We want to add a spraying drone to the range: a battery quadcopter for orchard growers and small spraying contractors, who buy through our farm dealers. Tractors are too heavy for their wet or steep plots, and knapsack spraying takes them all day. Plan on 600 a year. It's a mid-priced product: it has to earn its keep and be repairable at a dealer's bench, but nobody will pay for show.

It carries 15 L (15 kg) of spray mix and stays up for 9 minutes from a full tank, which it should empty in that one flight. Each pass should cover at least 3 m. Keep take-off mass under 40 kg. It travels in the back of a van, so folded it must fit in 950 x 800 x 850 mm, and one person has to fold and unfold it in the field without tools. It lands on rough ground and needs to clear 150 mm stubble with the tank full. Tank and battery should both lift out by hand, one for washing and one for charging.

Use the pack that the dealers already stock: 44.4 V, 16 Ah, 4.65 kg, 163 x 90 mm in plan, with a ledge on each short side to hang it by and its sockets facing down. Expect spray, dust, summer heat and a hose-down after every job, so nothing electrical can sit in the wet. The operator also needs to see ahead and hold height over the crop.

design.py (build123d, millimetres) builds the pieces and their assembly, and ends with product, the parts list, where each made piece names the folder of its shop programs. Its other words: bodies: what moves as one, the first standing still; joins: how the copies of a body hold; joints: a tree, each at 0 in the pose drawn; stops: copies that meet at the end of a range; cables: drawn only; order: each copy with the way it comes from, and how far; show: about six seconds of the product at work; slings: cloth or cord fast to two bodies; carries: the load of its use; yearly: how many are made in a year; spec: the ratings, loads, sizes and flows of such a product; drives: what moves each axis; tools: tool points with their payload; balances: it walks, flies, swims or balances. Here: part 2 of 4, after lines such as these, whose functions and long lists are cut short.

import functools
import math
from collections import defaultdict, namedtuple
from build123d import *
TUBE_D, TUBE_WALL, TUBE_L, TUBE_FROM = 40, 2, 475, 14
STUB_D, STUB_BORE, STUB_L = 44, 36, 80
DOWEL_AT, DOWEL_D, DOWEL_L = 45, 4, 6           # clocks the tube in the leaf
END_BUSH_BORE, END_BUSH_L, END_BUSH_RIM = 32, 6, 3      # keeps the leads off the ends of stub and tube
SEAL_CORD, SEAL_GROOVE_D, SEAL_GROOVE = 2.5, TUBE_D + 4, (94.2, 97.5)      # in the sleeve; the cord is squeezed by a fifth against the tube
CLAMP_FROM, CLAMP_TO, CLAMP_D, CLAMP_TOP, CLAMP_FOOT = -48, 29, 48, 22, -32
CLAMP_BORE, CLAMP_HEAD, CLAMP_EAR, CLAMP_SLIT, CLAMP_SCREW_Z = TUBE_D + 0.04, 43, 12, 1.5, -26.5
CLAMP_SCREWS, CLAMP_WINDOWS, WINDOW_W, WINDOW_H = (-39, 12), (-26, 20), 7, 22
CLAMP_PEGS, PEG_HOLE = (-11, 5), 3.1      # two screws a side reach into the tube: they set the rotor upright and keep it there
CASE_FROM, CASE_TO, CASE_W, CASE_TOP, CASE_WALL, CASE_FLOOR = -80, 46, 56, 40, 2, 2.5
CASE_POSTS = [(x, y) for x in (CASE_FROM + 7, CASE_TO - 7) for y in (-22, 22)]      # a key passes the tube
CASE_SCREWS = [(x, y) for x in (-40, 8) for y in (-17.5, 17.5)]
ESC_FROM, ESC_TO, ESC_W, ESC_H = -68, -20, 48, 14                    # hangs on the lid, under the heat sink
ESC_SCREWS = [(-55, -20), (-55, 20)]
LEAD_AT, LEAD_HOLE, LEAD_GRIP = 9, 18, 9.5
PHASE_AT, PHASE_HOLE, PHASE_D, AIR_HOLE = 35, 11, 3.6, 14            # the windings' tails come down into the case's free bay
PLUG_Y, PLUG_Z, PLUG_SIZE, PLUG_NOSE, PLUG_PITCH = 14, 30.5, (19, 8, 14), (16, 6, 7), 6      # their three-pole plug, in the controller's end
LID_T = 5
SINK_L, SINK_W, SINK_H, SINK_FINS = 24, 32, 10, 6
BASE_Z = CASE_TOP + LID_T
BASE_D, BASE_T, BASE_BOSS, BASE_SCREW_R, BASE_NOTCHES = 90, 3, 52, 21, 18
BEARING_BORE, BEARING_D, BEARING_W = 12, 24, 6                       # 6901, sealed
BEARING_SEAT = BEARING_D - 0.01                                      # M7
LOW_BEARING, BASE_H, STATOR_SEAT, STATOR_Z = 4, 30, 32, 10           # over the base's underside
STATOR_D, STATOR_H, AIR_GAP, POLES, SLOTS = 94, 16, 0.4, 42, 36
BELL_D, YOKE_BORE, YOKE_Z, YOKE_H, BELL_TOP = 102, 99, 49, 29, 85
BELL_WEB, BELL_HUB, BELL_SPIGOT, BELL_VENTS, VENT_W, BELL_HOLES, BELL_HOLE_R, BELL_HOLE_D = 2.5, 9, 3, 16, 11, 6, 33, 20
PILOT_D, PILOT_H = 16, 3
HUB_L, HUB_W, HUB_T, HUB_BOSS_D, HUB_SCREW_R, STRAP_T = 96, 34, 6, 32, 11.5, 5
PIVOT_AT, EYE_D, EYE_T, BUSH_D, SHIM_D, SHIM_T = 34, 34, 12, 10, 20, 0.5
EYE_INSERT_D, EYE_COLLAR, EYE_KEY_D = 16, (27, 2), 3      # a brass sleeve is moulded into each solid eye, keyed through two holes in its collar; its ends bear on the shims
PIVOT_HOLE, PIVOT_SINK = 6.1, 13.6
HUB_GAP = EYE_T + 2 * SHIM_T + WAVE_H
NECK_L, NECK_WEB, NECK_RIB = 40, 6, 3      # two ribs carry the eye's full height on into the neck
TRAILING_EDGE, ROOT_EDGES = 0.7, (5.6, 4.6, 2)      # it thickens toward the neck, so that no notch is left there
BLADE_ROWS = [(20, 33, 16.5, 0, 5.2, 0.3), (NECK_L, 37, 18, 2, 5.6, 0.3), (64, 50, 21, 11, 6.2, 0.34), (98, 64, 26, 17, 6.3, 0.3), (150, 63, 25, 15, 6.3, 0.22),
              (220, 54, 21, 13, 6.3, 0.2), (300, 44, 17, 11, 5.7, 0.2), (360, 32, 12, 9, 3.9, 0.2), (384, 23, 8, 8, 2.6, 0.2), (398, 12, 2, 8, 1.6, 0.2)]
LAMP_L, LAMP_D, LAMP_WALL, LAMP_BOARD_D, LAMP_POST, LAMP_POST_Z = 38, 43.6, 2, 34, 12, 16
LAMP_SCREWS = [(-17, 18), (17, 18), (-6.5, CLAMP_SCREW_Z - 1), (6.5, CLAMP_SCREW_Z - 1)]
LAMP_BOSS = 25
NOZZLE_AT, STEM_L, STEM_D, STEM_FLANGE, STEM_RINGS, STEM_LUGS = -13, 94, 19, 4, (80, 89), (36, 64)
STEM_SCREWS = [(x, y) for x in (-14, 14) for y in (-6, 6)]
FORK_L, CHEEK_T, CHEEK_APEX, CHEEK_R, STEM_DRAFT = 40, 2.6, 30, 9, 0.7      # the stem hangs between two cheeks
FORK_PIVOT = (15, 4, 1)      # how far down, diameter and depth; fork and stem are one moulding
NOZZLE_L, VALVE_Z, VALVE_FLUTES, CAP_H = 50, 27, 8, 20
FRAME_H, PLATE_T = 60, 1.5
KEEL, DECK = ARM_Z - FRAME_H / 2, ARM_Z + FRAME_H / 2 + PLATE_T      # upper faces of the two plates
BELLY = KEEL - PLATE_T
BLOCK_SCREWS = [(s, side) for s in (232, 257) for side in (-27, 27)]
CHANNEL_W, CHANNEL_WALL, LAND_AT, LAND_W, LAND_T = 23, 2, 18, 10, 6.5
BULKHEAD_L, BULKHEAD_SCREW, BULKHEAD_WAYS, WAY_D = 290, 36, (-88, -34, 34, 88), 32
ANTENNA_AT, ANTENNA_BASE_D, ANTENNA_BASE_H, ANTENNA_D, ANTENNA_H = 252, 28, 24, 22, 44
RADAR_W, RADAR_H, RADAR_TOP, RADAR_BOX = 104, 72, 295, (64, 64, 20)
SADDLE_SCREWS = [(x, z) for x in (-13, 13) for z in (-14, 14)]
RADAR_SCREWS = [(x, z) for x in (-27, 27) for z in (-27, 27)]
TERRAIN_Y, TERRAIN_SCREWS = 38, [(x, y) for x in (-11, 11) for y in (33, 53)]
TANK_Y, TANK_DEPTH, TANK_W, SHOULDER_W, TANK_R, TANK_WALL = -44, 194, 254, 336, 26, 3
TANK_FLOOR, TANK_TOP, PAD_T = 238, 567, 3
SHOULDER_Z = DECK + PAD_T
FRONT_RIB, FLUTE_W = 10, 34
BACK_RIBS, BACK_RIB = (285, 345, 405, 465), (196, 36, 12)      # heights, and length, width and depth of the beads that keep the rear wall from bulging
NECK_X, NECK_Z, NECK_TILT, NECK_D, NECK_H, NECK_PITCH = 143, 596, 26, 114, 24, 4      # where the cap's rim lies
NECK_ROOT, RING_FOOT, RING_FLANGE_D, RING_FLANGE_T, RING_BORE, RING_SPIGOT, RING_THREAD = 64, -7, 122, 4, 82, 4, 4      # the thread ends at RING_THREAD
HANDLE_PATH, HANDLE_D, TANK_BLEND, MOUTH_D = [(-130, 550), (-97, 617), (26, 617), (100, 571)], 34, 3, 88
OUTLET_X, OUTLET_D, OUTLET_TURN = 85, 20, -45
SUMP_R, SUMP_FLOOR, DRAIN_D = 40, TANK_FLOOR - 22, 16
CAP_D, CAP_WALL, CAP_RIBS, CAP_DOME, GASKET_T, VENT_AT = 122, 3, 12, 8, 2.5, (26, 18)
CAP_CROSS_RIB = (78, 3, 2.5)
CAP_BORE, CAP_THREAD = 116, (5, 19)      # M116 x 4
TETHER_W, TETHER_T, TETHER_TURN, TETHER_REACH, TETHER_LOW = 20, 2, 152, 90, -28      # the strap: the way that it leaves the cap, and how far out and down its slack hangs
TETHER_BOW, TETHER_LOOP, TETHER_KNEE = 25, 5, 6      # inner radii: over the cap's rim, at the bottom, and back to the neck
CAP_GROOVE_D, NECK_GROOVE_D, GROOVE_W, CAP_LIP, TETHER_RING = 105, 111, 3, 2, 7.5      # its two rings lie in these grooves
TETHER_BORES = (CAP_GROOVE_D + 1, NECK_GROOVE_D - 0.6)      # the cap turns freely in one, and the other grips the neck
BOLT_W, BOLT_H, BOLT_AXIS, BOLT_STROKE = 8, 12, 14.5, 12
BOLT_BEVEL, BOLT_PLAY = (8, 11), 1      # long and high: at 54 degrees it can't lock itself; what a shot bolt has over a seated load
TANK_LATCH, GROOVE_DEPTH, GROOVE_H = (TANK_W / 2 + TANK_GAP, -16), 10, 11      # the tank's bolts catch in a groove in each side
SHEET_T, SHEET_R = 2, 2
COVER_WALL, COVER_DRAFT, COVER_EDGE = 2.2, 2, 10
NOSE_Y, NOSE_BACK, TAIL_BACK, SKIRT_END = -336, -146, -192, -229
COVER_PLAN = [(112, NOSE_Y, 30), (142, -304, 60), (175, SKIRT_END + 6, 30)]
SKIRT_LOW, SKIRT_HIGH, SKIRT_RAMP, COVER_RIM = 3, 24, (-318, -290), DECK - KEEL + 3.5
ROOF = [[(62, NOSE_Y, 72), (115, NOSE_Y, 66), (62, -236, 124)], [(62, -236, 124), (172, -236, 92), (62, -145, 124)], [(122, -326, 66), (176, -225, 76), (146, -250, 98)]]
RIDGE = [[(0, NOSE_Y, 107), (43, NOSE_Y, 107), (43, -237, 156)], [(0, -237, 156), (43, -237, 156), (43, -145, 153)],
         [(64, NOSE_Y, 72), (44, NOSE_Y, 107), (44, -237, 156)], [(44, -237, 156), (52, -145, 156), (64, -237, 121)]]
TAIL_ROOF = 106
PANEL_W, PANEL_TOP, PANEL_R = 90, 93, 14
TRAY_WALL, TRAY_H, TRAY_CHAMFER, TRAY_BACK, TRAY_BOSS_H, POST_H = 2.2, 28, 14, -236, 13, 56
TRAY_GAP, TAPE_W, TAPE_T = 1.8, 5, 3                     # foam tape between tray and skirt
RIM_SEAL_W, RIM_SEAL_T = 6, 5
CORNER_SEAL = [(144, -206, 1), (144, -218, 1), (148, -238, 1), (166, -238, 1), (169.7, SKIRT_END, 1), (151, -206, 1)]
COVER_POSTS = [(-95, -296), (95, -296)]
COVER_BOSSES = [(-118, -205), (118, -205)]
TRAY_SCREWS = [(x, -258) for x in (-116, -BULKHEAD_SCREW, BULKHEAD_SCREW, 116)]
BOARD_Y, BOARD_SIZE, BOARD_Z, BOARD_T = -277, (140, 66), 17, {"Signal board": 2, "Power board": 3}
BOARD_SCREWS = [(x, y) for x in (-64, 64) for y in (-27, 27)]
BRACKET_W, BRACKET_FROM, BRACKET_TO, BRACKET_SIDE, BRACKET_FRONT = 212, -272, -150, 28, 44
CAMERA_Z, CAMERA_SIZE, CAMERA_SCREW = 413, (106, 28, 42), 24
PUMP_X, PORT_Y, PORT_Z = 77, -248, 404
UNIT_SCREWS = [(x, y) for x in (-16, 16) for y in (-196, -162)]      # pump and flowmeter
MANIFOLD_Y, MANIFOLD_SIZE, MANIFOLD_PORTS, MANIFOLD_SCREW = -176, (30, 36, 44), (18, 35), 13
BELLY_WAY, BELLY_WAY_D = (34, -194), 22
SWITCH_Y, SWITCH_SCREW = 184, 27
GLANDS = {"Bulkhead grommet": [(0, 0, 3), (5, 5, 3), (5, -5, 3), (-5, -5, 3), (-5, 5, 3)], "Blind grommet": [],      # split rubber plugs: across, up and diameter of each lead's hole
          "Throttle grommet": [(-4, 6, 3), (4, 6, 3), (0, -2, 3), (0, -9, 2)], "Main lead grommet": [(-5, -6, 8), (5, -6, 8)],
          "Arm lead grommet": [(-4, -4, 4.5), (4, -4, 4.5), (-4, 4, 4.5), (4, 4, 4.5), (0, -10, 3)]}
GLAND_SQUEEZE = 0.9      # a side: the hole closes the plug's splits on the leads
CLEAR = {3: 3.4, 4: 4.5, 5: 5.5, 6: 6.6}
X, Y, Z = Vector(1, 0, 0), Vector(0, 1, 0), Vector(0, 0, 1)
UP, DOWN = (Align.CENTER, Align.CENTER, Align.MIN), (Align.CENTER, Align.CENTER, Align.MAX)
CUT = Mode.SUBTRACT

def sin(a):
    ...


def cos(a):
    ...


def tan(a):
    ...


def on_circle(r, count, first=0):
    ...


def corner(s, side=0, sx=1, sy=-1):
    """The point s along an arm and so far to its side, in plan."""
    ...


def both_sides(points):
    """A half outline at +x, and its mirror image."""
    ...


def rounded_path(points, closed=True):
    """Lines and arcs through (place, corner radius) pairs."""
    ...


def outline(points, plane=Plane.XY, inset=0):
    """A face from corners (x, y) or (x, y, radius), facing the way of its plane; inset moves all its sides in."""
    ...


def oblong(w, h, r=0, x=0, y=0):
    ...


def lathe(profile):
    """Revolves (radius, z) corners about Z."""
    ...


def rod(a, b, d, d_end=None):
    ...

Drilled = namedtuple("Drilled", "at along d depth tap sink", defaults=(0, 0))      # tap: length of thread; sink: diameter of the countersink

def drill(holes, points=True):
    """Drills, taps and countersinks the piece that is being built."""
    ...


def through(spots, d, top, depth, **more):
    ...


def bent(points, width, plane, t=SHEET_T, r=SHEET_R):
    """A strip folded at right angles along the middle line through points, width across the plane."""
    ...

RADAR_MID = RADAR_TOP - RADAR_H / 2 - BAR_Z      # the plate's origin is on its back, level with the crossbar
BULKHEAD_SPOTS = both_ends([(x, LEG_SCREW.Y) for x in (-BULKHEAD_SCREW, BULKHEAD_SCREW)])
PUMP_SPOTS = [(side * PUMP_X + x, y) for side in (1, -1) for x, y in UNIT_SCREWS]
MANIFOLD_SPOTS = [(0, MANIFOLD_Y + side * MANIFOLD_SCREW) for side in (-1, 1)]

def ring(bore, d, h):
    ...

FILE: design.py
# ---------------------------------------------------------------- power unit
def clamp_section(bore=CLAMP_BORE, slit=CLAMP_SLIT):
    """Seen from the arm's end."""
    with BuildSketch() as section:
        Circle(CLAMP_D / 2 - 0.5)
        add(outline(oblong(CLAMP_D, 2 * CLAMP_TOP)), mode=Mode.INTERSECT)
        add(outline(oblong(CLAMP_HEAD, CLAMP_TOP - 5, 1, y=(CLAMP_TOP + 5) / 2)))
        add(outline(oblong(2 * CLAMP_EAR, 16, 1.5, y=CLAMP_FOOT + 8)))
        Circle(bore / 2, mode=CUT)
        if slit:
            add(outline(oblong(slit, 20, y=CLAMP_FOOT + 8)), mode=CUT)
    return section.face()


CLAMP_HOLES = [*through(CASE_SCREWS, 3, CLAMP_TOP, 9, tap=7),
               Drilled((LEAD_AT, 0, CLAMP_TOP), -Z, LEAD_HOLE, 6), Drilled((NOZZLE_AT, 0, CLAMP_FOOT), Z, 11, 14),
               *(Drilled((NOZZLE_AT + x, y, CLAMP_FOOT), Z, 3, 9.5, 7.5) for x, y in STEM_SCREWS),
               *(Drilled((CLAMP_TO, y, z), -X, 3, 9, 7) for y, z in LAMP_SCREWS),
               *(Drilled((x, -CLAMP_EAR, CLAMP_SCREW_Z), Y, CLEAR[4], CLAMP_EAR) for x in CLAMP_SCREWS),
               *(Drilled((x, CLAMP_EAR, CLAMP_SCREW_Z), -Y, 4, CLAMP_EAR + 3, CLAMP_EAR + 1) for x in CLAMP_SCREWS),
               *(Drilled((x, side * CLAMP_D / 2, 0), -Y * side, 3, 7, 5.5) for x in CLAMP_PEGS for side in (-1, 1))]
WINDOW_FLOOR = 15


def make_motor_clamp():
    with BuildPart() as clamp:
        extrude(Plane.YZ.offset(CLAMP_FROM) * clamp_section(), CLAMP_TO - CLAMP_FROM)
        add(rod((CLAMP_FROM, 0, 0), (CLAMP_FROM + 0.5, 0, 0), CLAMP_BORE + 1, CLAMP_BORE), mode=CUT)
        for side in (-1, 1):
            with BuildSketch(Plane.XZ.offset(side * WINDOW_FLOOR)):
                with Locations(*((x, 0) for x in CLAMP_WINDOWS)):
                    SlotOverall(WINDOW_H, WINDOW_W, rotation=90)
            extrude(amount=side * 12, mode=CUT)
        drill(CLAMP_HOLES)
    return clamp.part


def case_outline():
    return outline(oblong(CASE_TO - CASE_FROM, CASE_W, 7, x=(CASE_FROM + CASE_TO) / 2))


def case_room():
    x0, x1, y = CASE_FROM + CASE_WALL, CASE_TO - CASE_WALL, CASE_W / 2 - CASE_WALL
    post = 9.5
    half = [(x1, y - post, 4.5), (x1 - post, y - post, 4), (x1 - post, y, 4.5), (x0 + post, y, 4.5), (x0 + post, y - post, 4), (x0, y - post, 4.5)]
    return outline([*half, *((x, -v, r) for x, v, r in reversed(half))])


CASE_H = CASE_TOP - CLAMP_TOP
CASE_HOLES = [*(Drilled((x, y, 0), Z, CLEAR[4], CASE_H + 1, sink=9.2) for x, y in CASE_POSTS), *through(CASE_SCREWS, CLEAR[3], CASE_FLOOR, 4, sink=6.8),
              *through([(LEAD_AT, 0)], LEAD_HOLE, CASE_FLOOR, 4)]


def make_controller_case():
    with BuildPart() as case:
        extrude(case_outline(), CASE_H)
        extrude(Pos(0, 0, CASE_FLOOR) * case_room(), CASE_H, mode=CUT)
        drill(CASE_HOLES)
    return case.part


BASE_SCREWS = on_circle(BASE_SCREW_R, 4, 45)
LID_TAPS = through(CASE_POSTS, 4, LID_T, LID_T + 4, tap=LID_T + 2)
LID_HOLES = [*LID_TAPS, *through(ESC_SCREWS, CLEAR[3], LID_T, LID_T + 1)]


def make_case_lid():
    with BuildPart() as lid:
        extrude(case_outline(), LID_T)
        drill([*through(BASE_SCREWS, CLEAR[4], LID_T, LID_T), *through([(0, 0)], 18, LID_T, LID_T), *through([(PHASE_AT, 0)], PHASE_HOLE, LID_T, LID_T)], False)
        drill(LID_HOLES)
    return lid.part


def sink_section():
    fin = 1.6
    pitch = (SINK_W - fin) / (SINK_FINS - 1)
    with BuildSketch() as section:
        Rectangle(SINK_W, 2, align=(Align.CENTER, Align.MIN))
        with GridLocations(pitch, 0, SINK_FINS, 1):
            RectangleRounded(fin, SINK_H, 0.5, align=(Align.CENTER, Align.MIN))
    return section.face()


def make_heat_sink():
    with BuildPart() as sink:
        extrude(Plane.YZ * sink_section(), SINK_L)
    return sink.part


SEAT_SHOULDERS = (LOW_BEARING + BEARING_W, BASE_H - BEARING_W)
BASE_HOLES = [*(Drilled((x, y, 0), Z, 4, STATOR_Z + 2, STATOR_Z + 0.2) for x, y in BASE_SCREWS), *(Drilled((x, y, 0), Z, AIR_HOLE, BASE_T + 1) for x, y in on_circle(PHASE_AT, 6))]
NOTCH_W, NOTCH_R = 5, 43


def make_motor_base():
    seat, tube = BEARING_SEAT / 2, STATOR_SEAT / 2 - 0.02
    with BuildPart() as base:
        lathe([(seat + 0.5, 0), (BASE_D / 2 + 3, 0), (BASE_D / 2 + 3, BASE_T), (BASE_BOSS / 2, BASE_T), (BASE_BOSS / 2, STATOR_Z), (tube, STATOR_Z), (tube, BASE_H - 0.5), (tube - 0.5, BASE_H),
               (seat + 0.4, BASE_H), (seat, BASE_H - 0.4), (seat, SEAT_SHOULDERS[1]), (seat - 1.5, SEAT_SHOULDERS[1]), (seat - 1.5, SEAT_SHOULDERS[0]), (seat, SEAT_SHOULDERS[0]), (seat, 0.5)])
        with BuildSketch():      # cooling air comes in through the rim
            with PolarLocations(NOTCH_R + 6, BASE_NOTCHES, 10):
                SlotOverall(12, NOTCH_W)
        extrude(amount=BASE_T, mode=CUT)
        drill(BASE_HOLES)
    return base.part


BELL_RIM = BELL_TOP - YOKE_Z - YOKE_H      # the cap's origin is on its top
HUB_SCREWS = on_circle(HUB_SCREW_R, 4, 45)
BELL_TAPS = through(HUB_SCREWS, 4, 0, BELL_HUB + 2, tap=BELL_HUB + 0.2)
BELL_INSIDE, VENT_TOP, BELL_NOSE = 47, 3.5, BELL_TOP - BASE_Z - BASE_H


def make_rotor_cap():
    r, spigot = BELL_D / 2, YOKE_BORE / 2 - 0.02
    with BuildPart() as cap:
        lathe([(BEARING_BORE / 2, 0), (r - 2, 0), (r, -2), (r, -BELL_RIM), (spigot, -BELL_RIM), (spigot, -BELL_RIM - BELL_SPIGOT), (BELL_INSIDE, -BELL_RIM - BELL_SPIGOT), (BELL_INSIDE, -BELL_WEB),
               (16, -BELL_WEB), (16, -BELL_HUB), (7.8, -BELL_HUB), (7.8, -BELL_NOSE), (BEARING_BORE / 2, -BELL_NOSE)])
        with BuildSketch(Plane.XY.offset(-VENT_TOP)):      # the rim throws the cooling air out
            with PolarLocations(r - 2, BELL_VENTS):
                Rectangle(8, VENT_W)
        extrude(amount=-BELL_RIM, mode=CUT)
        drill([*through(on_circle(BELL_HOLE_R, BELL_HOLES, 90), BELL_HOLE_D, 0, BELL_WEB + 1), *BELL_TAPS])
    return cap.part


def make_rotor_yoke():
    return ring(YOKE_BORE, BELL_D, YOKE_H)


SHAFT_L = BELL_TOP - BASE_Z - LOW_BEARING - 0.3
SHAFT_HOLES = [Drilled((0, 0, -SHAFT_L), Z, 5, 15, 12)]


def make_motor_shaft():
    r = BEARING_BORE / 2
    with BuildPart() as shaft:
        lathe([(0, -SHAFT_L), (r - 0.5, -SHAFT_L), (r, -SHAFT_L + 0.5), (r, -BELL_NOSE), (r + 0.02, -BELL_NOSE), (r + 0.02, 0), (PILOT_D / 2 - 0.02, 0), (PILOT_D / 2 - 0.02, PILOT_H - 0.5), (PILOT_D / 2 - 0.5, PILOT_H), (0, PILOT_H)])
        drill(SHAFT_HOLES)
    return shaft.part


BEARING_SPACER, RETAINER, BLADE_BUSH = (12.2, 15, SEAT_SHOULDERS[1] - SEAT_SHOULDERS[0]), (CLEAR[5], 15, 2), (6.2, BUSH_D - 0.05, HUB_GAP)


def make_bearing_spacer():
    return ring(*BEARING_SPACER)


def make_shaft_retainer():
    return ring(*RETAINER)


def make_blade_bush():
    return ring(*BLADE_BUSH)


def hub_outline():
    return outline(oblong(HUB_L, HUB_W, 14))


PIVOTS = [(PIVOT_AT, 0), (-PIVOT_AT, 0)]
HUB_HOLES = [*through(HUB_SCREWS, CLEAR[4], HUB_T + HUB_GAP, HUB_T + HUB_GAP + 1), *(Drilled((x, y, 0), Z, PIVOT_HOLE, HUB_T + 1, sink=PIVOT_SINK) for x, y in PIVOTS)]


def make_hub():
    with BuildPart() as hub:
        extrude(hub_outline(), HUB_T)
        Cylinder(HUB_BOSS_D / 2, HUB_T + HUB_GAP, align=UP)
        Cylinder(PILOT_D / 2, PILOT_H + 1, align=UP, mode=CUT)
        drill(HUB_HOLES)
    return hub.part


STRAP_HOLES = through(PIVOTS, PIVOT_HOLE, STRAP_T, STRAP_T + 1)


def make_hub_strap():
    with BuildPart() as strap:
        extrude(hub_outline(), STRAP_T)
        drill([*through(HUB_SCREWS, CLEAR[4], STRAP_T, STRAP_T), *STRAP_HOLES], False)
    return strap.part


def chord_plane(row, hand):
    """At that station: x along the chord toward the leading edge, y up. The blade cones up a little."""
    span, _, _, angle, *_ = row
    return Plane((span, 0, 0.02 * max(span - 60, 0)), x_dir=(0, hand * cos(angle), sin(angle)), z_dir=(hand, 0, 0))


def aerofoil(row, hand):
    span, chord, lead, _, thick, crest = row
    camber, edge = 0.5 if span < 50 else 0.68, dict(zip(BLADE_ROWS, ROOT_EDGES)).get(row, TRAILING_EDGE)

    def depth(f):
        return (thick - edge * crest) * math.sqrt(f / crest) * ((1 - f) / (1 - crest)) ** ((1 - crest) / crest / 2)

    def flank(share):
        return [Vector(lead - chord * f, math.copysign(edge / 2 * f, share) + share * depth(f)) for f in (0.03, 0.1, 0.22, 0.38, 0.58, 0.8, 1)]
    points = [*reversed(flank(camber)), Vector(lead, 0), *flank(camber - 1)]
    return chord_plane(row, hand) * Wire([Edge.make_spline(points, parameters=list(range(len(points)))), Edge.make_line(points[-1], points[0])])


EYE_KEYS = through(on_circle((EYE_INSERT_D + EYE_COLLAR[0]) / 4, 2), EYE_KEY_D, EYE_COLLAR[1] / 2, EYE_COLLAR[1] + 1)


def make_eye_insert(bore=BUSH_D):
    r, rim, h = EYE_INSERT_D / 2, EYE_COLLAR[0] / 2, EYE_COLLAR[1] / 2
    half = [(bore / 2, EYE_T / 2), (r, EYE_T / 2), (r, h, 0.4), (rim - 0.5, h), (rim, h - 0.5)]
    with BuildPart() as insert:
        lathe([*half, *((x, -z, *rest) for x, z, *rest in reversed(half))])
        drill(EYE_KEYS, False)
    return insert.part


def blade(hand):
    """hand 1 turns anticlockwise, seen from above."""
    r = EYE_D / 2
    eye = [(-r, -r, r - 0.01), (NECK_L, -r, 1), (NECK_L, r, 1), (-r, r, r - 0.01)]
    ramp = [(-r, EYE_T / 2), (r / 2, EYE_T / 2), (NECK_L, 1)]
    with BuildSketch() as pocket:
        add(outline(oblong(NECK_L + 10, EYE_D - 2 * NECK_RIB, x=(NECK_L + 10) / 2)))
        Circle(r - 1, mode=CUT)
        fillet(pocket.vertices().group_by(Axis.X)[0], 1)
    with BuildPart() as part:
        extrude(outline(eye), EYE_T / 2, both=True, taper=1.5)
        extrude(outline([*ramp, *((x, -z) for x, z in reversed(ramp))], Plane.XZ), r, both=True, mode=Mode.INTERSECT)
        for side in (1, -1):
            extrude(Pos(0, 0, side * NECK_WEB / 2) * pocket.sketch, EYE_T, dir=Z * side, mode=CUT)
        add(Solid.make_loft([aerofoil(row, hand) for row in BLADE_ROWS]))
        add(make_eye_insert(0), mode=CUT)
    return part.part


def make_blade_ccw():
    return blade(1)


def make_blade_cw():
    return blade(-1)


def lamp_body(inset):
    r, top = LAMP_D / 2 - inset, LAMP_L - inset
    with BuildPart() as body:
        lathe([(0, 0), (r, 0), (r - 0.6, top - 8 + inset / 2), (r - 7 + inset / 2, top - 2), (10 - inset / 2, top - 2), (8 - inset / 2, top), (0, top)])
    return body.part


def make_lamp_cap():
    """Z along the arm from the clamp's end, Y up."""
    with BuildPart() as cap:
        add(lamp_body(0))
        extrude(outline(oblong(2 * CLAMP_EAR, 18, 5, y=CLAMP_FOOT + 8)), 2.5, taper=2)
        extrude(outline(oblong(3, 19, y=CLAMP_FOOT + 1.8)), LAMP_BOSS, taper=1)      # skid under the lens
        add([rod((x, y, 0), (x, y, LAMP_BOSS), 7.8, 7.2) for x, y in LAMP_SCREWS])
        add([lamp_body(LAMP_WALL), *(rod((x, y, 0), (x, y, LAMP_BOSS), CLEAR[3], CLEAR[3] + 0.5) for x, y in LAMP_SCREWS)], mode=CUT)
        for x in (-LAMP_POST, LAMP_POST):
            add(rod((x, 0, LAMP_POST_Z), (x, 0, LAMP_L - 3), 5.4, 5.9))
            add(rod((x, 0, LAMP_POST_Z), (x, 0, LAMP_L - 5), 2.4, 2.05), mode=CUT)
    return cap.part


def make_lamp_board():
    with BuildPart() as board:
        Cylinder(LAMP_BOARD_D / 2, 1.6, align=UP)
        drill(through([(-LAMP_POST, 0), (LAMP_POST, 0)], 3.2, 1.6, 1.6), False)
    return board.part


STEM_HOLES = [Drilled((0, 0, -STEM_L), Z, 12, 14, 11), *(Drilled((0, side * CLAMP_EAR, -FORK_PIVOT[0]), -Y * side, *FORK_PIVOT[1:]) for side in (-1, 1))]


def make_nozzle_stem(drilled=True):
    r = STEM_D / 2
    beads = [p for z in STEM_RINGS for p in ((r - 0.8, 2 - z), (CLAMP_EAR, 1 - z), (CLAMP_EAR, -1 - z), (r - 0.8, -2 - z))]
    inner, roof = CLAMP_EAR - CHEEK_T, -STEM_FLANGE - 0.13
    with BuildPart() as fork:
        extrude(outline(both_sides([(inner, roof), (inner, -CHEEK_APEX), (CLAMP_EAR, -CHEEK_APEX), (CLAMP_EAR, 1)]), Plane.YZ), FORK_L / 2 + 1, both=True, taper=STEM_DRAFT)
        extrude(outline([(0, -CHEEK_APEX, CHEEK_R), *both_sides([(FORK_L / 2, -STEM_FLANGE - 1), (FORK_L / 2, 0)])], Plane.XZ), CLAMP_EAR + 1, both=True, mode=Mode.INTERSECT)
    with BuildPart() as stem:
        lathe([(0, 0), (r + 1, 0), (r + 1, -STEM_LUGS[0] - 6), (r, -STEM_LUGS[0] - 9), *beads, (r - 0.8, -STEM_L), (0, -STEM_L)])
        add(fork.part)
        for z in STEM_LUGS:      # for a cable tie
            extrude(-outline(oblong(4.4, 10, 2, y=-z), Plane.YZ.offset(2 - r)), 7, taper=2)
        add(rod((0, 0, 0), (0, 0, -STEM_L), 12.8, 11), mode=CUT)
        drill(through(STEM_SCREWS, CLEAR[3], 0, STEM_FLANGE), False)
        if drilled:
            drill(STEM_HOLES)
    return stem.part


# ---------------------------------------------------------------- tank: the origin is under its middle, on the floor
NECK = Plane((NECK_X, 0, NECK_Z), x_dir=(cos(NECK_TILT), 0, -sin(NECK_TILT)), z_dir=(sin(NECK_TILT), 0, cos(NECK_TILT)))


def tank_plan(width, depth, inset):
    x, y = width / 2 - inset, depth / 2 - inset
    lean = TANK_DEPTH / 2 * tan(1.2)
    return both_sides([(x - lean, -y, TANK_R - inset), (x, 0), (x - lean, y, TANK_R - inset)])


@functools.cache
def tank_body(inset=0.0):
    """The outside, or with inset the room in it."""
    with BuildPart() as belly:
        cove = SHOULDER_Z - 3.5 + inset * tan(22.5)      # it flares into the shoulder
        rows = [(TANK_W, TANK_FLOOR + inset), (TANK_W, cove), (TANK_W + 24, cove + 12)]
        add(Solid.make_loft([outline(tank_plan(w, TANK_DEPTH, inset), Plane.XY.offset(z)).outer_wire() for w, z in rows], ruled=True))
        fillet(belly.edges().group_by(Axis.Z)[0], 16 - inset)
        front = Plane.XZ.offset(TANK_DEPTH / 2 + 1 - inset)
        for points, depth in (([(FRONT_RIB / 2 + 1, TANK_FLOOR - 30), (64, TANK_FLOOR - 30), (52, 300, 26), (FRONT_RIB / 2 + 1, 300, 15)], 20),
                              (oblong(FLUTE_W, 210, 15, x=(FRONT_RIB + FLUTE_W) / 2, y=385), 11)):      # an arch and two stiffening flutes, with one rib down their middle
            for side in (-1, 1):
                extrude(-outline([(side * p[0], *p[1:]) for p in points], front, inset=-inset * 0.52), depth, taper=35, mode=CUT)
        back = Plane.XZ.offset(inset - TANK_DEPTH / 2 - 1)
        for z in BACK_RIBS:
            extrude(outline(oblong(*BACK_RIB[:2], 15, y=z), back, inset=-inset * 0.52), BACK_RIB[2], taper=35, mode=CUT)
        x, z = TANK_W / 2 - GROOVE_DEPTH, BELLY - BOLT_AXIS - BOLT_H / 2 - BOLT_PLAY
        groove = [(x, z, 2), (x + 20, z), (x + 20, z + GROOVE_H + 20), (x, z + GROOVE_H, 2)]
        extrude([outline([(side * p[0], *p[1:]) for p in groove], Plane.XZ, -inset) for side in (-1, 1)], TANK_DEPTH, both=True, mode=CUT)
        with Locations((0, 0, TANK_FLOOR + 16)):      # sediment sump, with a flat for its drain
            Sphere(SUMP_R - inset)
        split(bisect_by=Plane.XY.offset(SUMP_FLOOR + inset))
    with BuildPart() as neck:
        add(Solid.make_cylinder(NECK_D / 2 - inset, NECK_ROOT + RING_FOOT - inset / 2, Plane(NECK.origin - NECK.z_dir * (NECK_ROOT + inset / 2), Y, NECK.z_dir)))
        fillet(neck.edges().sort_by(Axis(NECK.origin, NECK.z_dir))[-1], 6 - inset)
    with BuildPart() as handle:
        path = rounded_path([(Vector(x, 0, z), 26) for x, z in HANDLE_PATH], closed=False)
        with BuildSketch(Plane(path @ 0, x_dir=Y.cross(path % 0), z_dir=path % 0)):
            Circle(HANDLE_D / 2 - inset)
        sweep(path=path)
    with BuildPart() as tank:
        extrude(outline(tank_plan(SHOULDER_W, TANK_DEPTH + 4, inset), Plane.XY.offset(SHOULDER_Z + inset)), TANK_TOP - SHOULDER_Z - 2 * inset)
        fillet(tank.edges().group_by(Axis.Z)[-1], 22 - inset)
        fillet(tank.edges().group_by(Axis.Z)[0], 7 - inset)
        for limb in (neck.part, handle.part):
            add(limb)
            fillet(tank.edges(Select.NEW), TANK_BLEND + inset)
        add(belly.part)
    return tank.part


TANK_HOLES = [Drilled((OUTLET_X, 0, TANK_FLOOR), Z, OUTLET_D, 6), Drilled((0, 0, SUMP_FLOOR), Z, DRAIN_D, 6), Drilled(NECK.origin + NECK.z_dir * RING_FOOT, -NECK.z_dir, MOUTH_D, 6)]


def make_tank():
    with BuildPart() as tank:
        add(tank_body())
        add(tank_body(TANK_WALL), mode=CUT)
        drill(TANK_HOLES)
    return tank.part


def make_neck_ring():
    r, flange = CAP_BORE / 2, RING_FOOT + RING_FLANGE_T
    with BuildPart() as collar:
        lathe([(RING_BORE / 2, RING_FOOT - RING_SPIGOT), (MOUTH_D / 2 - 0.1, RING_FOOT - RING_SPIGOT), (MOUTH_D / 2 - 0.1, RING_FOOT), (RING_FLANGE_D / 2, RING_FOOT), (RING_FLANGE_D / 2, flange),
               (NECK_GROOVE_D / 2, flange), (NECK_GROOVE_D / 2, flange + GROOVE_W), (r, flange + GROOVE_W), (r, NECK_H - 2), (r - 2, NECK_H), (r - 7, NECK_H), (r - 7, flange), (RING_BORE / 2, flange)])
    return collar.part


CAP_SEAT = NECK_H + GASKET_T - 0.9      # a hand squeezes the closed-cell gasket by a third
CAP_TOP = CAP_SEAT + CAP_WALL


def cap_room(moulded=False):
    bore = CAP_BORE / 2
    skirt = [(bore - 2.3, 0), (bore - 2.6, CAP_SEAT)] if moulded else [(bore + 1, 0), (bore, 1), (bore, CAP_SEAT)]      # the thread is cut after moulding
    with BuildPart() as room:
        lathe([(0, 0), *skirt, (bore - 8.2, CAP_SEAT), (bore - 8.4, CAP_SEAT + 5.5), (bore - 14, CAP_SEAT + CAP_DOME), (0, CAP_SEAT + CAP_DOME)])
        extrude(outline(oblong(13, 71, 3), Plane.XY.offset(CAP_SEAT + CAP_DOME - 1)), 14, taper=7)
    return room.part


def make_filler_cap(moulded=False):
    r, top, neck = CAP_D / 2, CAP_TOP, CAP_GROOVE_D / 2
    lip = neck + CAP_LIP
    groove = [(lip + 0.1, top)] if moulded else [(neck, top), (neck, top + GROOVE_W), (lip + 0.05, top + GROOVE_W)]      # the tether's groove is turned
    with BuildPart() as cap:
        lathe([(0, 0), (r + 4, 0), (r + 4, 3), (r, 4), (r - 0.6, top, 3), *groove, (lip, top + 5), (lip - 8, top + CAP_DOME), (0, top + CAP_DOME)])
        with BuildSketch(Plane.XY.offset(2)):
            with PolarLocations(r, CAP_RIBS, 15):
                RectangleRounded(7.4, 3.4, 1.4)
        extrude(amount=top - 5, taper=1)
        extrude(outline(oblong(18, 76, 5), Plane.XY.offset(top + CAP_DOME - 1)), 14, taper=8)      # grip
        extrude(outline(oblong(*CAP_CROSS_RIB[:2], 1.2), Plane.XY.offset(top + CAP_DOME)), CAP_CROSS_RIB[2], taper=8)
        add(cap_room(moulded), mode=CUT)
        drill(through([VENT_AT], 6, top + CAP_DOME, CAP_WALL), False)
    return cap.part


TETHER_Z = (CAP_TOP + (GROOVE_W - TETHER_T) / 2, RING_FOOT + RING_FLANGE_T)      # undersides of the ring on the cap and the ring on the neck
TETHER_RISE = TETHER_REACH - 2 * (TETHER_LOOP + TETHER_T)      # where the strap comes up again
TETHER_ENDS = (TETHER_REACH - TETHER_T - TETHER_BOW, TETHER_RISE - TETHER_KNEE)      # so far each end lies flat

def tether_end(bore, reach):
    """A ring, and the strap from it along X."""
    with BuildSketch() as end:
        Circle(bore / 2 + TETHER_RING)
        Rectangle(reach, TETHER_W, align=(Align.MIN, Align.CENTER))
        fillet(end.vertices().group_by(Axis.X)[-2], 2)
        Circle(bore / 2, mode=CUT)
    return end.face()


def make_tether():
    """Cut flat from sheet; drawn as it lies between cap and neck, in the neck's coordinates."""
    t, (top, foot) = TETHER_T, TETHER_Z
    sides = [[(TETHER_ENDS[0], top + t - d), (TETHER_REACH - d, top + t - d, TETHER_BOW + t - d), *((x, TETHER_LOW + d, TETHER_LOOP + t - d) for x in (TETHER_REACH - d, TETHER_RISE + d)),
              (TETHER_RISE + d, foot + d, TETHER_KNEE + d), (TETHER_ENDS[1], foot + d)] for d in (0, t)]
    with BuildPart() as tether:
        extrude(outline(sides[0] + sides[1][::-1], Plane.XZ), TETHER_W / 2, both=True)
        for bore, z, reach in zip(TETHER_BORES, TETHER_Z, TETHER_ENDS):
            extrude(Pos(0, 0, z) * tether_end(bore, reach), t, dir=Z)
    return tether.part


CAP_GASKET = (CAP_BORE - 16, CAP_BORE + 0.4, GASKET_T)


def make_cap_gasket():
    return ring(*CAP_GASKET)


def pad(w, length, t):
    with BuildPart() as part:
        extrude(outline(oblong(w, length, 2)), t)
    return part.part


def make_tank_pad():
    return pad(16, 40, PAD_T)


def make_damping_pad():
    return pad(40, 50, PAD_T)


# ---------------------------------------------------------------- covers: the origin is the middle of the bottom plate's upper face
def slice_off(facets, inset):
    """Cuts the piece that is being built down to each facet (three points at +x) and its mirror image."""
    for points in facets:
        for side in (1, -1):
            a, b, c = (Vector(side * x, y, z) for x, y, z in points)
            normal = (b - a).cross(c - a).normalized()
            normal *= math.copysign(1, normal.Z)
            if side > 0 or abs(normal.X) > 1e-6:
                split(bisect_by=Plane(a - normal * inset, z_dir=normal), keep=Keep.BOTTOM)


def cover_plan(back):
    return both_sides([*COVER_PLAN, (COVER_PLAN[-1][0] - (back - SKIRT_END) * tan(4), back, 0)])


@functools.cache
def cover_body(nose, inset=0.0):
    """The outside of the nose or tail cover, or with inset the room in it: a faceted core, grown by the radius of its edges."""
    back, floor = NOSE_BACK if nose else TAIL_BACK, Plane.XY.offset(-2)
    with BuildPart() as wings:
        extrude(outline(cover_plan(back), floor, COVER_EDGE), 135, taper=COVER_DRAFT)
        slice_off(ROOF if nose else [*ROOF[:2], [(0, 0, TAIL_ROOF), (1, 0, TAIL_ROOF), (0, 1, TAIL_ROOF)]], COVER_EDGE)
        offset(amount=COVER_EDGE - inset, kind=Kind.ARC)
    if not nose:
        return wings.part
    with BuildPart() as ridge:
        extrude(outline(oblong(200, back - 0.5 - NOSE_Y, y=(back - 0.5 + NOSE_Y) / 2), floor, COVER_EDGE), 170, taper=COVER_DRAFT)
        slice_off(RIDGE, COVER_EDGE)
        split(bisect_by=Plane.XY.offset(48))
        offset(amount=COVER_EDGE - inset, kind=Kind.ARC)
    with BuildPart() as whole:
        add([wings.part, ridge.part])
        valleys = [e for e in whole.edges() if e.length > 60 and 55 < abs(e.center().X) < 70 and 90 < e.center().Z < 126]
        fillet([e for e in valleys if e.is_interior], 8 + inset)
    return whole.part


def under_cover():
    """All that lies under the covers' rim: high at the nose, low along the cheeks, and up over the top plate."""
    rim = [(-400, SKIRT_HIGH), (SKIRT_RAMP[0], SKIRT_HIGH, 30), (SKIRT_RAMP[1], SKIRT_LOW, 30), (SKIRT_END, SKIRT_LOW), (SKIRT_END + 3, COVER_RIM), (-80, COVER_RIM), (-80, -60), (-400, -60)]
    return Solid.extrude(outline(rim, Plane.YZ.offset(-240)), X * 480)


COVER_FRONT = Plane((0, NOSE_Y, -2), x_dir=X, z_dir=(0, -cos(COVER_DRAFT), sin(COVER_DRAFT)))


def panel_outline(grow, depth, low=SKIRT_HIGH + 2):
    x, top = PANEL_W / 2 + grow, PANEL_TOP + 2 + grow
    return outline(both_sides([(x + 1 - (low - SKIRT_HIGH) / 70, low), (x, top, PANEL_R + grow)]), COVER_FRONT.offset(-depth))


COVER_SPOTS = [*((x, y, POST_H) for x, y in COVER_POSTS), *((x, y, DECK - KEEL) for x, y in COVER_BOSSES)]


def cover(nose):
    def roof(x, y):
        return min(p.Z for p, _ in cover_body(nose, COVER_WALL).find_intersection_points(Axis((x, y, 0), Z)) if p.Z > POST_H)
    with BuildPart() as bosses:
        add([rod((x, y, z), (x, y, 140), 9.4, 11) for x, y, z in COVER_SPOTS])
        add(cover_body(nose, COVER_WALL / 2), mode=Mode.INTERSECT)
    with BuildPart() as shell:
        add(cover_body(nose))
        add(cover_body(nose, COVER_WALL), mode=CUT)
        add(under_cover(), mode=CUT)
        if nose:
            extrude(panel_outline(0, 5, 10), 8, mode=CUT)
        add(bosses.part)
        for x, y, z in COVER_SPOTS:      # for heat-set inserts
            add([rod((x, y, z), (x, y, z + 6), 5), rod((x, y, z + 6), (x, y, roof(x, y) - 1.2), 4.9, 4.2)], mode=CUT)
    return shell.part


def make_nose_cover():
    return cover(True)


def make_tail_cover():
    return cover(False)


def make_nose_panel():
    with BuildPart() as panel:
        extrude(panel_outline(-0.2, COVER_WALL), COVER_WALL)
        extrude(panel_outline(4, COVER_WALL + 1.2, TRAY_H + 4), 1.2)
    return panel.part


def tray_body(inset, past=0):
    """Its wall stands just inside the cover's skirt."""
    rim, knee = COVER_WALL + (TRAY_H + 2) * tan(COVER_DRAFT) + TRAY_GAP + inset, TRAY_CHAMFER + inset * tan(22.5)
    rows = [(inset, rim + knee - inset + 0.4), (knee, rim + 0.4), (TRAY_H + past, rim)]
    return Solid.make_loft([outline(cover_plan(TAIL_BACK + 40), Plane.XY.offset(z), step).outer_wire() for z, step in rows], ruled=True)


TRAY_BACK_PLANE = Plane((0, TRAY_BACK, 0), x_dir=X, z_dir=(0, -cos(3), -sin(3)))


def make_tray():
    with BuildPart() as tray:
        add(tray_body(0))
        add(tray_body(TRAY_WALL, 1), mode=CUT)
        split(bisect_by=TRAY_BACK_PLANE)
        for x, y in COVER_POSTS:      # hollow posts: the cover's screws go in from below
            add(rod((x, y, 1), (x, y, POST_H), 16, 13))
            add([rod((x, y, 0), (x, y, POST_H - 3), 11.6, 8.8), rod((x, y, 0), (x, y, POST_H), CLEAR[4])], mode=CUT)
        for x, y in TRAY_SCREWS:      # the screws' tips stay inside, well under the board
            add(rod((x, y, 1), (x, y, TRAY_BOSS_H), 8.8, 8.4))
            add(rod((x, y, 0), (x, y, TRAY_BOSS_H), 3.2, 3.45), mode=CUT)
        for x, y in BOARD_SCREWS:
            add(rod((x, BOARD_Y + y, 1), (x, BOARD_Y + y, BOARD_Z), 6.6, 6.2))
            add(rod((x, BOARD_Y + y, 2), (x, BOARD_Y + y, BOARD_Z), 2.1, 2.4), mode=CUT)
    return tray.part


def make_tray_seal():
    with BuildPart() as tape:
        add(tray_body(-TAPE_T))
        add(tray_body(0), mode=CUT)
        split(bisect_by=Plane.XY.offset(TRAY_H - TAPE_W))
        split(bisect_by=TRAY_BACK_PLANE)
    return tape.part


def rim_seal(back):
    """Lies on the top plate under the whole of a cover's rim, and closes round the head of a corner screw on each side."""
    rim, heads = [(x, y, r or COVER_EDGE) for x, y, r in cover_plan(back)], [corner(*BLOCK_SCREWS[2], side) for side in (-1, 1)]
    with BuildSketch() as band:
        add(outline(oblong(400, 100, y=SKIRT_END + 52)))
        add(outline(rim, inset=0.5 + RIM_SEAL_W), mode=CUT)
        with Locations(*heads):
            Circle(4 + RIM_SEAL_W)
            Circle(4, mode=CUT)
        add(outline(rim, inset=0.5), mode=Mode.INTERSECT)
    with BuildPart() as seal:
        extrude(band.sketch, RIM_SEAL_T)
    return seal.part


def make_cover_seal():
    return rim_seal(NOSE_BACK)


def make_tail_seal():
    return rim_seal(TAIL_BACK)


def make_corner_seal():
    """Shuts the bay between bulkhead, tray, skirt and the two plates. The origin is the frame's middle."""
    with BuildPart() as seal:
        extrude(outline(CORNER_SEAL), FRAME_H / 2 + 0.5, both=True, taper=1)
    return seal.part


def board(t):
    with BuildPart() as part:
        extrude(outline(oblong(*BOARD_SIZE, 4)), t)
        drill(through(BOARD_SCREWS, 3.2, t, t), False)
    return part.part


def make_power_board():
    return board(BOARD_T["Power board"])


def make_signal_board():
    return board(BOARD_T["Signal board"])


BRACKET_SIDE_Y, BRACKET_SIDE_L, BRACKET_FRONT_W, BRACKET_SLOTS = -192, 76, 84, (-24, 0, 24)
BRACKET_SLOT, CAMERA_HOLES = (14, 12, 17), [(-CAMERA_SCREW, CLEAR[4]), (0, 12), (CAMERA_SCREW, CLEAR[4])]
BRACKET_SPOTS = [*BULKHEAD_SPOTS[:2], *TRAY_SCREWS[1:3], *PUMP_SPOTS, *MANIFOLD_SPOTS]


def make_equipment_bracket():
    """The origin is the middle of the bottom plate's underside."""
    mid, out = -SHEET_T / 2, SHEET_R + SHEET_T / 2
    with BuildPart() as bracket:
        extrude(outline(oblong(BRACKET_W, BRACKET_TO - BRACKET_FROM, 4, y=(BRACKET_FROM + BRACKET_TO) / 2)), -SHEET_T)
        x = BRACKET_W / 2 + out
        add(bent([(-x, -BRACKET_SIDE), (-x, mid), (x, mid), (x, -BRACKET_SIDE)], BRACKET_SIDE_L, Plane.XZ.offset(-BRACKET_SIDE_Y)))
        add(bent([(BRACKET_FROM - out, -BRACKET_FRONT), (BRACKET_FROM - out, mid), (BRACKET_TO, mid)], BRACKET_FRONT_W, Plane.YZ))
        extrude([outline(oblong(*BRACKET_SLOT[:2], 2, BRACKET_SIDE_Y + y, -BRACKET_SLOT[2]), Plane.YZ) for y in BRACKET_SLOTS], x + 2, both=True, mode=CUT)
        drill([*through(BRACKET_SPOTS, CLEAR[4], 0, SHEET_T), *through([(0, MANIFOLD_Y)], 16, 0, SHEET_T), *through([BELLY_WAY], BELLY_WAY_D, 0, SHEET_T)], False)
        drill([Drilled((x, BRACKET_FROM, CAMERA_Z - BELLY), -Y, d, 5) for x, d in CAMERA_HOLES], False)
    return bracket.part


MANIFOLD_HOLES = [*(Drilled((-MANIFOLD_SIZE[0] / 2, 0, z), X, 6, MANIFOLD_SIZE[0] + 1) for z in MANIFOLD_PORTS), Drilled((0, 0, 0), Z, 6, MANIFOLD_PORTS[1]),
                  *(Drilled((side * MANIFOLD_SIZE[0] / 2, 0, z), -X * side, 10, 10, 8) for z in MANIFOLD_PORTS for side in (-1, 1)), Drilled((0, 0, 0), Z, 10, 10, 8),
                  *(Drilled((0, side * MANIFOLD_SCREW, 0), Z, 4, 15, 12) for side in (-1, 1))]


def make_manifold():
    with BuildPart() as manifold:
        Box(*MANIFOLD_SIZE, align=UP)
        drill(MANIFOLD_HOLES)
    return manifold.part


# ---------------------------------------------------------------- bought parts
HEADS = {"ISO4762": {3: (5.5, 3), 4: (7, 4), 5: (8.5, 5)}, "ISO7380": {3: (5.7, 1.65), 4: (7.6, 2.2), 5: (9.5, 2.75)},
         "ISO10642": {3: (6.7, 1.86), 4: (9, 2.48), 6: (13.4, 3.72)}, "TAPPING": {2.9: (5.5, 2.4), 4.2: (8, 3.1)}}
NUTS = {4: ("Lock nut", 7, 3.2, 6.6, 5), 6: ("Blade nut", 10, 5.2, 9.4, 7)}      # across flats, height of the flats, collar, whole height


def make_screw(standard, d, length):
    head, h = HEADS[standard][d]
    r = head / 2
    top = {"ISO4762": [(d / 2, 0), (r, 0), (r, h), (0, h)], "ISO10642": [(d / 2, -h), (r, 0), (0, 0)]}.get(standard, [(d / 2, 0), (r, 0), (r * 0.9, h * 0.5), (r * 0.55, h), (0, h)])
    with BuildPart() as screw:
        lathe([(0, -length), (d / 2, -length), *top])
        with BuildSketch(Plane.XY.offset(top[-1][1])):
            RegularPolygon(d * 0.33, 6, major_radius=False)
        extrude(amount=-h * 0.6, mode=CUT)
    return screw.part


def make_lock_nut(d):
    _, flats, hexagon, collar, h = NUTS[d]
    with BuildPart() as nut:
        with BuildSketch():
            RegularPolygon(flats / 2, 6, major_radius=False)
        extrude(amount=hexagon)
        Cylinder(collar / 2, h, align=UP)
        Cylinder(d / 2, h, align=UP, mode=CUT)
    return nut.part


def make_dowel():
    with BuildPart() as dowel:
        Cylinder(DOWEL_D / 2, DOWEL_L, align=UP)
    return dowel.part


def make_end_bush():
    bore, seat, rim = END_BUSH_BORE / 2, STUB_BORE / 2 - 0.05, TUBE_D / 2 - 0.2
    with BuildPart() as bush:
        lathe([(bore, -END_BUSH_L, 1), (seat, -END_BUSH_L, 0.5), (seat, 0), (rim, 0), (rim, END_BUSH_RIM, 0.5), (bore, END_BUSH_RIM, END_BUSH_RIM)])
    return bush.part


def make_insert():
    with BuildPart() as insert:
        Cylinder(2.5, 6, align=DOWN)
        Cylinder(2, 6, align=DOWN, mode=CUT)
    return insert.part


def make_clinch_nut():
    with BuildPart() as nut:
        lathe([(2, -0.9), (2.7, -0.9), (2.7, 0), (3.95, 0), (3.95, 2), (2, 2)])
    return nut.part


def make_o_ring():
    with BuildPart() as seal:
        Torus((TUBE_D + SEAL_CORD) / 2, SEAL_CORD / 2)
    return seal.part


def make_stator():
    with BuildPart() as stator:
        Cylinder(31, STATOR_H, align=UP)
        with BuildSketch():
            with PolarLocations(STATOR_D / 2 - 9, SLOTS):
                Rectangle(20, 4.5)
            Circle(STATOR_D / 2, mode=Mode.INTERSECT)
        extrude(amount=STATOR_H)
        lathe([(32, -4), (44, -4), (44, STATOR_H + 4), (32, STATOR_H + 4)])      # windings
        Cylinder(STATOR_SEAT / 2, STATOR_H, align=UP, mode=CUT)
    return stator.part


def make_magnet_ring():
    with BuildPart() as magnets:
        add(ring(STATOR_D + 2 * AIR_GAP, YOKE_BORE - 0.06, STATOR_H))
        with PolarLocations(STATOR_D / 2, POLES):
            Box(3, 1, STATOR_H, align=UP, mode=CUT)
    return magnets.part


def cased(size, r, holes=()):
    with BuildPart() as unit:
        extrude(outline(oblong(size[0], size[1], r)), size[2])
        chamfer(unit.edges().group_by(Axis.Z)[-1], 1)
        if holes:
            drill(holes)
    return unit.part


ESC_TAPS = [Drilled((x, y, 0), -Z, 3, 8, 7) for x, y in ESC_SCREWS]
SWITCH_TAPS = [Drilled((x, 0, 0), Z, 4, 10, 9) for x in (-SWITCH_SCREW, SWITCH_SCREW)]
TERRAIN_TAPS = [Drilled((x, y - TERRAIN_Y, 0), -Z, 3, 8, 7) for x, y in TERRAIN_SCREWS]
RADAR_TAPS = [Drilled((x, z, 0), Z, 3, 8, 7) for x, z in RADAR_SCREWS]
CAMERA_TAPS = [Drilled((x, 0, 0), Z, 4, 9, 8) for x in (-CAMERA_SCREW, CAMERA_SCREW)]
UNIT_TAPS = [Drilled((x, y - PORT_Y, 0), -Z, 4, 10, 9) for x, y in UNIT_SCREWS]
UNIT_TOP = BELLY - SHEET_T
SWITCH_SIZE, AVIONICS_SIZE, RECEIVER_PLAN, TERRAIN_SIZE = (106, 40, 29), (44, 58, 18), (42, 54), (60, 44, 18)


PHASE_SOCKET = Plane((ESC_TO, PLUG_Y, PLUG_Z), x_dir=Y, z_dir=X)


def plug_nose(plane):
    """Two cut corners key it."""
    w, h = PLUG_NOSE[0] / 2, PLUG_NOSE[1] / 2
    return Solid.extrude(outline([(-w, -h), (w - 2, -h), (w, 2 - h), (w, h - 2), (w - 2, h), (-w, h)], plane), plane.z_dir * -PLUG_NOSE[2])


def make_speed_controller():
    """The origin is on the lid's underside, at the motor's axis."""
    with BuildPart() as controller:
        extrude(outline(oblong(ESC_TO - ESC_FROM, ESC_W, 1, (ESC_FROM + ESC_TO) / 2)), -ESC_H)
        add(Pos(0, 0, -CASE_TOP) * plug_nose(PHASE_SOCKET), mode=CUT)
        drill(ESC_TAPS)
    return controller.part


def make_phase_plug():
    with BuildPart() as plug:
        add(cased(PLUG_SIZE, 2))
        add(plug_nose(Plane.XY))
    return plug.part


def make_obstacle_radar():
    with BuildPart() as radar:
        add(cased(RADAR_BOX, 2, RADAR_TAPS))
        with Locations(*((x, z - RADAR_MID) for x, z in SADDLE_SCREWS)):      # its back clears the saddle's screws
            Cylinder(4.5, 3, align=UP, mode=CUT)
        with GridLocations(RADAR_BOX[0], 9, 2, 6):
            Box(2, 4, RADAR_BOX[2] - 5, align=UP, mode=CUT)
    return radar.part


def make_terrain_radar():
    """The origin is on its back; it looks down."""
    w, depth, h = TERRAIN_SIZE
    end = w / 2
    with BuildPart() as radar:
        extrude(outline(oblong(w, depth, 4)), -h)
        extrude(outline(oblong(w - 4, depth - 4, 3), Plane.YX.offset(h).rotated((0, 0, 90))), 2, taper=30)      # radome
        extrude(outline(oblong(10, 20, 2, end - 5, 6)), 13)
        for z, d in ((-6, 6), (8, 9)):      # capped sockets
            add([rod((end, 6, z), (end + 12, 6, z), d), rod((end + 12, 6, z), (end + 22, 6, z), d - 1, 3)])
        drill(TERRAIN_TAPS)
    return radar.part


def make_camera():
    w, depth, h = CAMERA_SIZE
    with BuildPart() as camera:
        extrude(outline(both_sides([(w / 2 - 3, -h / 2, 3), (w / 2, 6, 3), (w / 2 - 12, h / 2, 3)])), depth)
        chamfer(camera.edges().group_by(Axis.Z)[-1], 1.5)
        for side in (-1, 1):      # floodlights
            extrude(outline([(side * 21, -11, 2), (side * 46, -15, 2), (side * 48, 5, 2), (side * 38, 16, 2), (side * 21, 13, 2)], Plane.XY.offset(depth)), -3, mode=CUT)
            add(rod((side * 34, 1, depth - 3), (side * 34, 1, depth - 1), 17, 13))
        add(rod((0, 0, depth), (0, 0, depth + 3), 17, 15))
        add(rod((0, 0, depth + 2), (0, 0, depth + 3), 9, 11), mode=CUT)
        drill(CAMERA_TAPS)
    return camera.part


BARB_D, BARB_L = {12: 10.5, 8: 6.5}, 13      # by the hose that goes over it
PORT_DROP, PORT_REACH, METER_OUT = PORT_Z - UNIT_TOP, 38, (MANIFOLD_Y - PORT_Y, -44)


def wet_unit():
    """What pump and flowmeter share: a head under a mounting foot. The origin is over the ports."""
    with BuildPart() as unit:
        extrude(outline(oblong(46, 40, 4, y=1), Plane.XY.offset(-12)), -40)
        extrude(outline(oblong(44, 112, 4, y=42)), -12)
        drill(UNIT_TAPS)
    return unit.part


def make_pump():
    with BuildPart() as pump:
        add(wet_unit())
        add(rod((0, 20, -31), (0, 102, -31), 42))
        add([rod((0, 0, PORT_DROP), (PORT_REACH, 0, PORT_DROP), BARB_D[12]), rod((0, 0, PORT_DROP), (-PORT_REACH, 0, PORT_DROP), BARB_D[8])])
        add([rod((0, 0, PORT_DROP), (PORT_REACH, 0, PORT_DROP), 8), rod((0, 0, PORT_DROP), (-PORT_REACH, 0, PORT_DROP), 4.5)], mode=CUT)
    return pump.part


def make_flowmeter():
    with BuildPart() as meter:
        add(wet_unit())
        extrude(outline(oblong(38, 70, 4, y=54), Plane.XY.offset(-12)), -40)
        for y, z in ((0, PORT_DROP), METER_OUT):
            add(rod((0, y, z), (PORT_REACH, y, z), BARB_D[8]))
            add(rod((0, y, z), (PORT_REACH, y, z), 4.5), mode=CUT)
        add(rod((0, 0, PORT_DROP), (-PORT_REACH, 0, PORT_DROP), 8))      # socket
    return meter.part


FITTING_L = 16


def make_push_fitting():
    with BuildPart() as fitting:
        lathe([(2.5, -6), (5, -6), (5, 0), (7, 0), (7, FITTING_L - 3), (5.5, FITTING_L - 3), (5.5, FITTING_L - 1), (7, FITTING_L - 1), (7, FITTING_L), (4, FITTING_L), (4, 2), (2.5, 2)])
    return fitting.part


def make_ear_clamp(hose):
    with BuildPart() as clamp:
        Cylinder(hose / 2 + 0.6, 6)
        with Locations((hose / 2 + 1, 0)):
            Box(3, 4, 6)
        Cylinder(BARB_D[hose] / 2, 6, mode=CUT)
    return clamp.part


def make_grommet(hole, grip, lip=0.6, squeeze=0.25):
    r = hole / 2 + squeeze
    tail = [(r, -grip), (r + lip, -grip), (r - 0.3, -grip - 3), (r - 1.8, -grip - 3)] if lip else [(r, -grip), (r - 1, -grip)]
    with BuildPart() as grommet:
        lathe([(tail[-1][0], 1.5), (r + 2, 1.5), (r + 2, 0), (r, 0), *tail])
    return grommet.part


def make_gland(piece):
    with BuildPart() as gland:
        add(make_grommet(WAY_D, CHANNEL_WALL, squeeze=GLAND_SQUEEZE))
        add(rod((0, 0, 1.5), (0, 0, -CHANNEL_WALL - 3), WAY_D - 2))
        for x, y, d in GLANDS[piece]:
            add(rod((x, y, 1.5), (x, y, -CHANNEL_WALL - 3), d), mode=CUT)
    return gland.part


def make_nozzle_body():
    with BuildPart() as body:
        lathe([(0, 9), (6, 9), (6, 0), (9, 0), (7.5, -NOZZLE_L + 8), (7.5, -NOZZLE_L - 8), (0, -NOZZLE_L - 8)])
        add([rod((0, 0, -VALVE_Z), (-13, 0, -VALVE_Z), 14), rod((-11, 0, -VALVE_Z), (-15, 0, -VALVE_Z), 30)])      # anti-drip valve
        add([rod((-15, 0, -VALVE_Z), (-30, 0, -VALVE_Z), 33), rod((-30, 0, -VALVE_Z), (-40, 0, -VALVE_Z), 30, 25)])
        add([rod((-18, y, z - VALVE_Z), (-30, y, z - VALVE_Z), 6) for y, z in on_circle(18.2, VALVE_FLUTES)], mode=CUT)      # grip
        add([rod((0, 0, 9), (0, 0, -4), 8), rod((0, 0, 0), (0, 0, -NOZZLE_L - 8), 4), rod((-40, 0, -VALVE_Z), (-36, 0, -VALVE_Z), 14)], mode=CUT)
    return body.part


def make_valve_button():
    with BuildPart() as button:
        Cylinder(7, 5, align=UP)
        chamfer(button.edges().group_by(Axis.Z)[-1], 0.8)
    return button.part


def make_nozzle_cap():
    with BuildPart() as cap:
        lathe([(0, 0), (12, 0), (13, -3), (13, -11), (11.5, -12), (11.5, -15), (9, -15.5), (9, -CAP_H + 2), (7.5, -CAP_H), (5.5, -CAP_H - 6, 2), (0, -CAP_H - 6)])
        extrude(outline([(-17, -2, 2), (17, -2, 2), (19, -19, 3), (-19, -19, 3)], Plane.YZ), 2.5, both=True)
        add([rod((0, 0, 0), (0, 0, -8), 15), rod((0, 0, -8), (0, 0, -CAP_H - 2), 4), rod((0, 0, 0), (0, 0, -CAP_H - 6), 1.2)], mode=CUT)
    return cap.part


STRAINER_L, STRAINER_R, SPIGOT_REACH, SPIGOT_DROP, LEVEL_DROP = 42, 17, 21, 26, 14
COUPLING_L, COUPLING_NOSE, INSERT_COLLAR, LEVEL_PLUG_L = 21, 14, 4, 24


def make_strainer():
    with BuildPart() as strainer:
        lathe([(0, -STRAINER_L), (STRAINER_R, -STRAINER_L, 3), (STRAINER_R, 0), (OUTLET_D / 2 - 0.1, 0), (OUTLET_D / 2 - 0.1, TANK_WALL), (7.5, TANK_WALL), (7.5, -STRAINER_L + 4), (0, -STRAINER_L + 4)])
        add(rod((10, 0, -SPIGOT_DROP), (SPIGOT_REACH, 0, -SPIGOT_DROP), 20))
        add([rod((0, 0, -SPIGOT_DROP), (SPIGOT_REACH, 0, -SPIGOT_DROP), 8), rod((SPIGOT_REACH - 10, 0, -SPIGOT_DROP), (SPIGOT_REACH, 0, -SPIGOT_DROP), 12)], mode=CUT)
        add([rod((0, -10, -LEVEL_DROP), (0, -STRAINER_R - 1, -LEVEL_DROP), 11), rod((0, -10, -LEVEL_DROP), (0, -STRAINER_R - 8, -LEVEL_DROP), 8)])      # the level switch's socket
    return strainer.part


def make_coupling_body():
    seat = COUPLING_L - COUPLING_NOSE
    with BuildPart() as body:
        lathe([(4, -8), (6, -8), (6, 0), (10, 0), (10, seat + 2), (7.2, seat + 2), (7.2, COUPLING_L), (6, COUPLING_L), (5.4, COUPLING_L - 2), (6, COUPLING_L - 2), (6, seat), (4, seat)])
        with BuildSketch(Plane.XY.offset(seat + 4)):      # four sprung claws
            with PolarLocations(6, 4):
                Rectangle(6, 1.5)
        extrude(amount=COUPLING_NOSE, mode=CUT)
    return body.part


def make_coupling_insert():
    barb = BARB_D[12] / 2
    with BuildPart() as insert:
        lathe([(4, -COUPLING_NOSE), (5.2, -COUPLING_NOSE), (5.98, 2 - COUPLING_NOSE), (5.98, -2.05), (5.3, -2.05), (5.3, 0), (8, 0), (8, INSERT_COLLAR), (barb, INSERT_COLLAR),
               (barb, INSERT_COLLAR + BARB_L), (4, INSERT_COLLAR + BARB_L)])
    return insert.part


def make_level_plug():
    with BuildPart() as plug:
        lathe([(4, 0), (5.5, 0), (5.5, 9), (4.5, 9), (3, LEVEL_PLUG_L), (0, LEVEL_PLUG_L), (0, 8), (4, 8)])
    return plug.part


def make_drain_boss():
    with BuildPart() as boss:
        lathe([(6, -2), (11, -2), (11, 0), (DRAIN_D / 2 - 0.1, 0), (DRAIN_D / 2 - 0.1, TANK_WALL), (6, TANK_WALL)])
    return boss.part


def make_drain_plug():
    with BuildPart() as plug:
        lathe([(0, -2), (8, -2), (9, 0), (6, 0), (6, 6), (0, 6)])
        with BuildSketch(Plane.XY.offset(-2)):
            RegularPolygon(3, 6, major_radius=False)
        extrude(amount=5, mode=CUT)
    return plug.part


def make_vent_valve():
    with BuildPart() as vent:
        lathe([(1, 2.5), (5, 2.5), (7, 0), (3.15, 0), (3.15, -CAP_WALL), (3.7, -CAP_WALL), (2.6, -CAP_WALL - 4), (1, -CAP_WALL - 4)])
    return vent.part


def make_antenna():
    with BuildPart() as antenna:
        lathe([(0, -7), (6, -7), (6, 0), (ANTENNA_D / 2, 0), (ANTENNA_D / 2, ANTENNA_H, 2), (0, ANTENNA_H)])
    return antenna.part
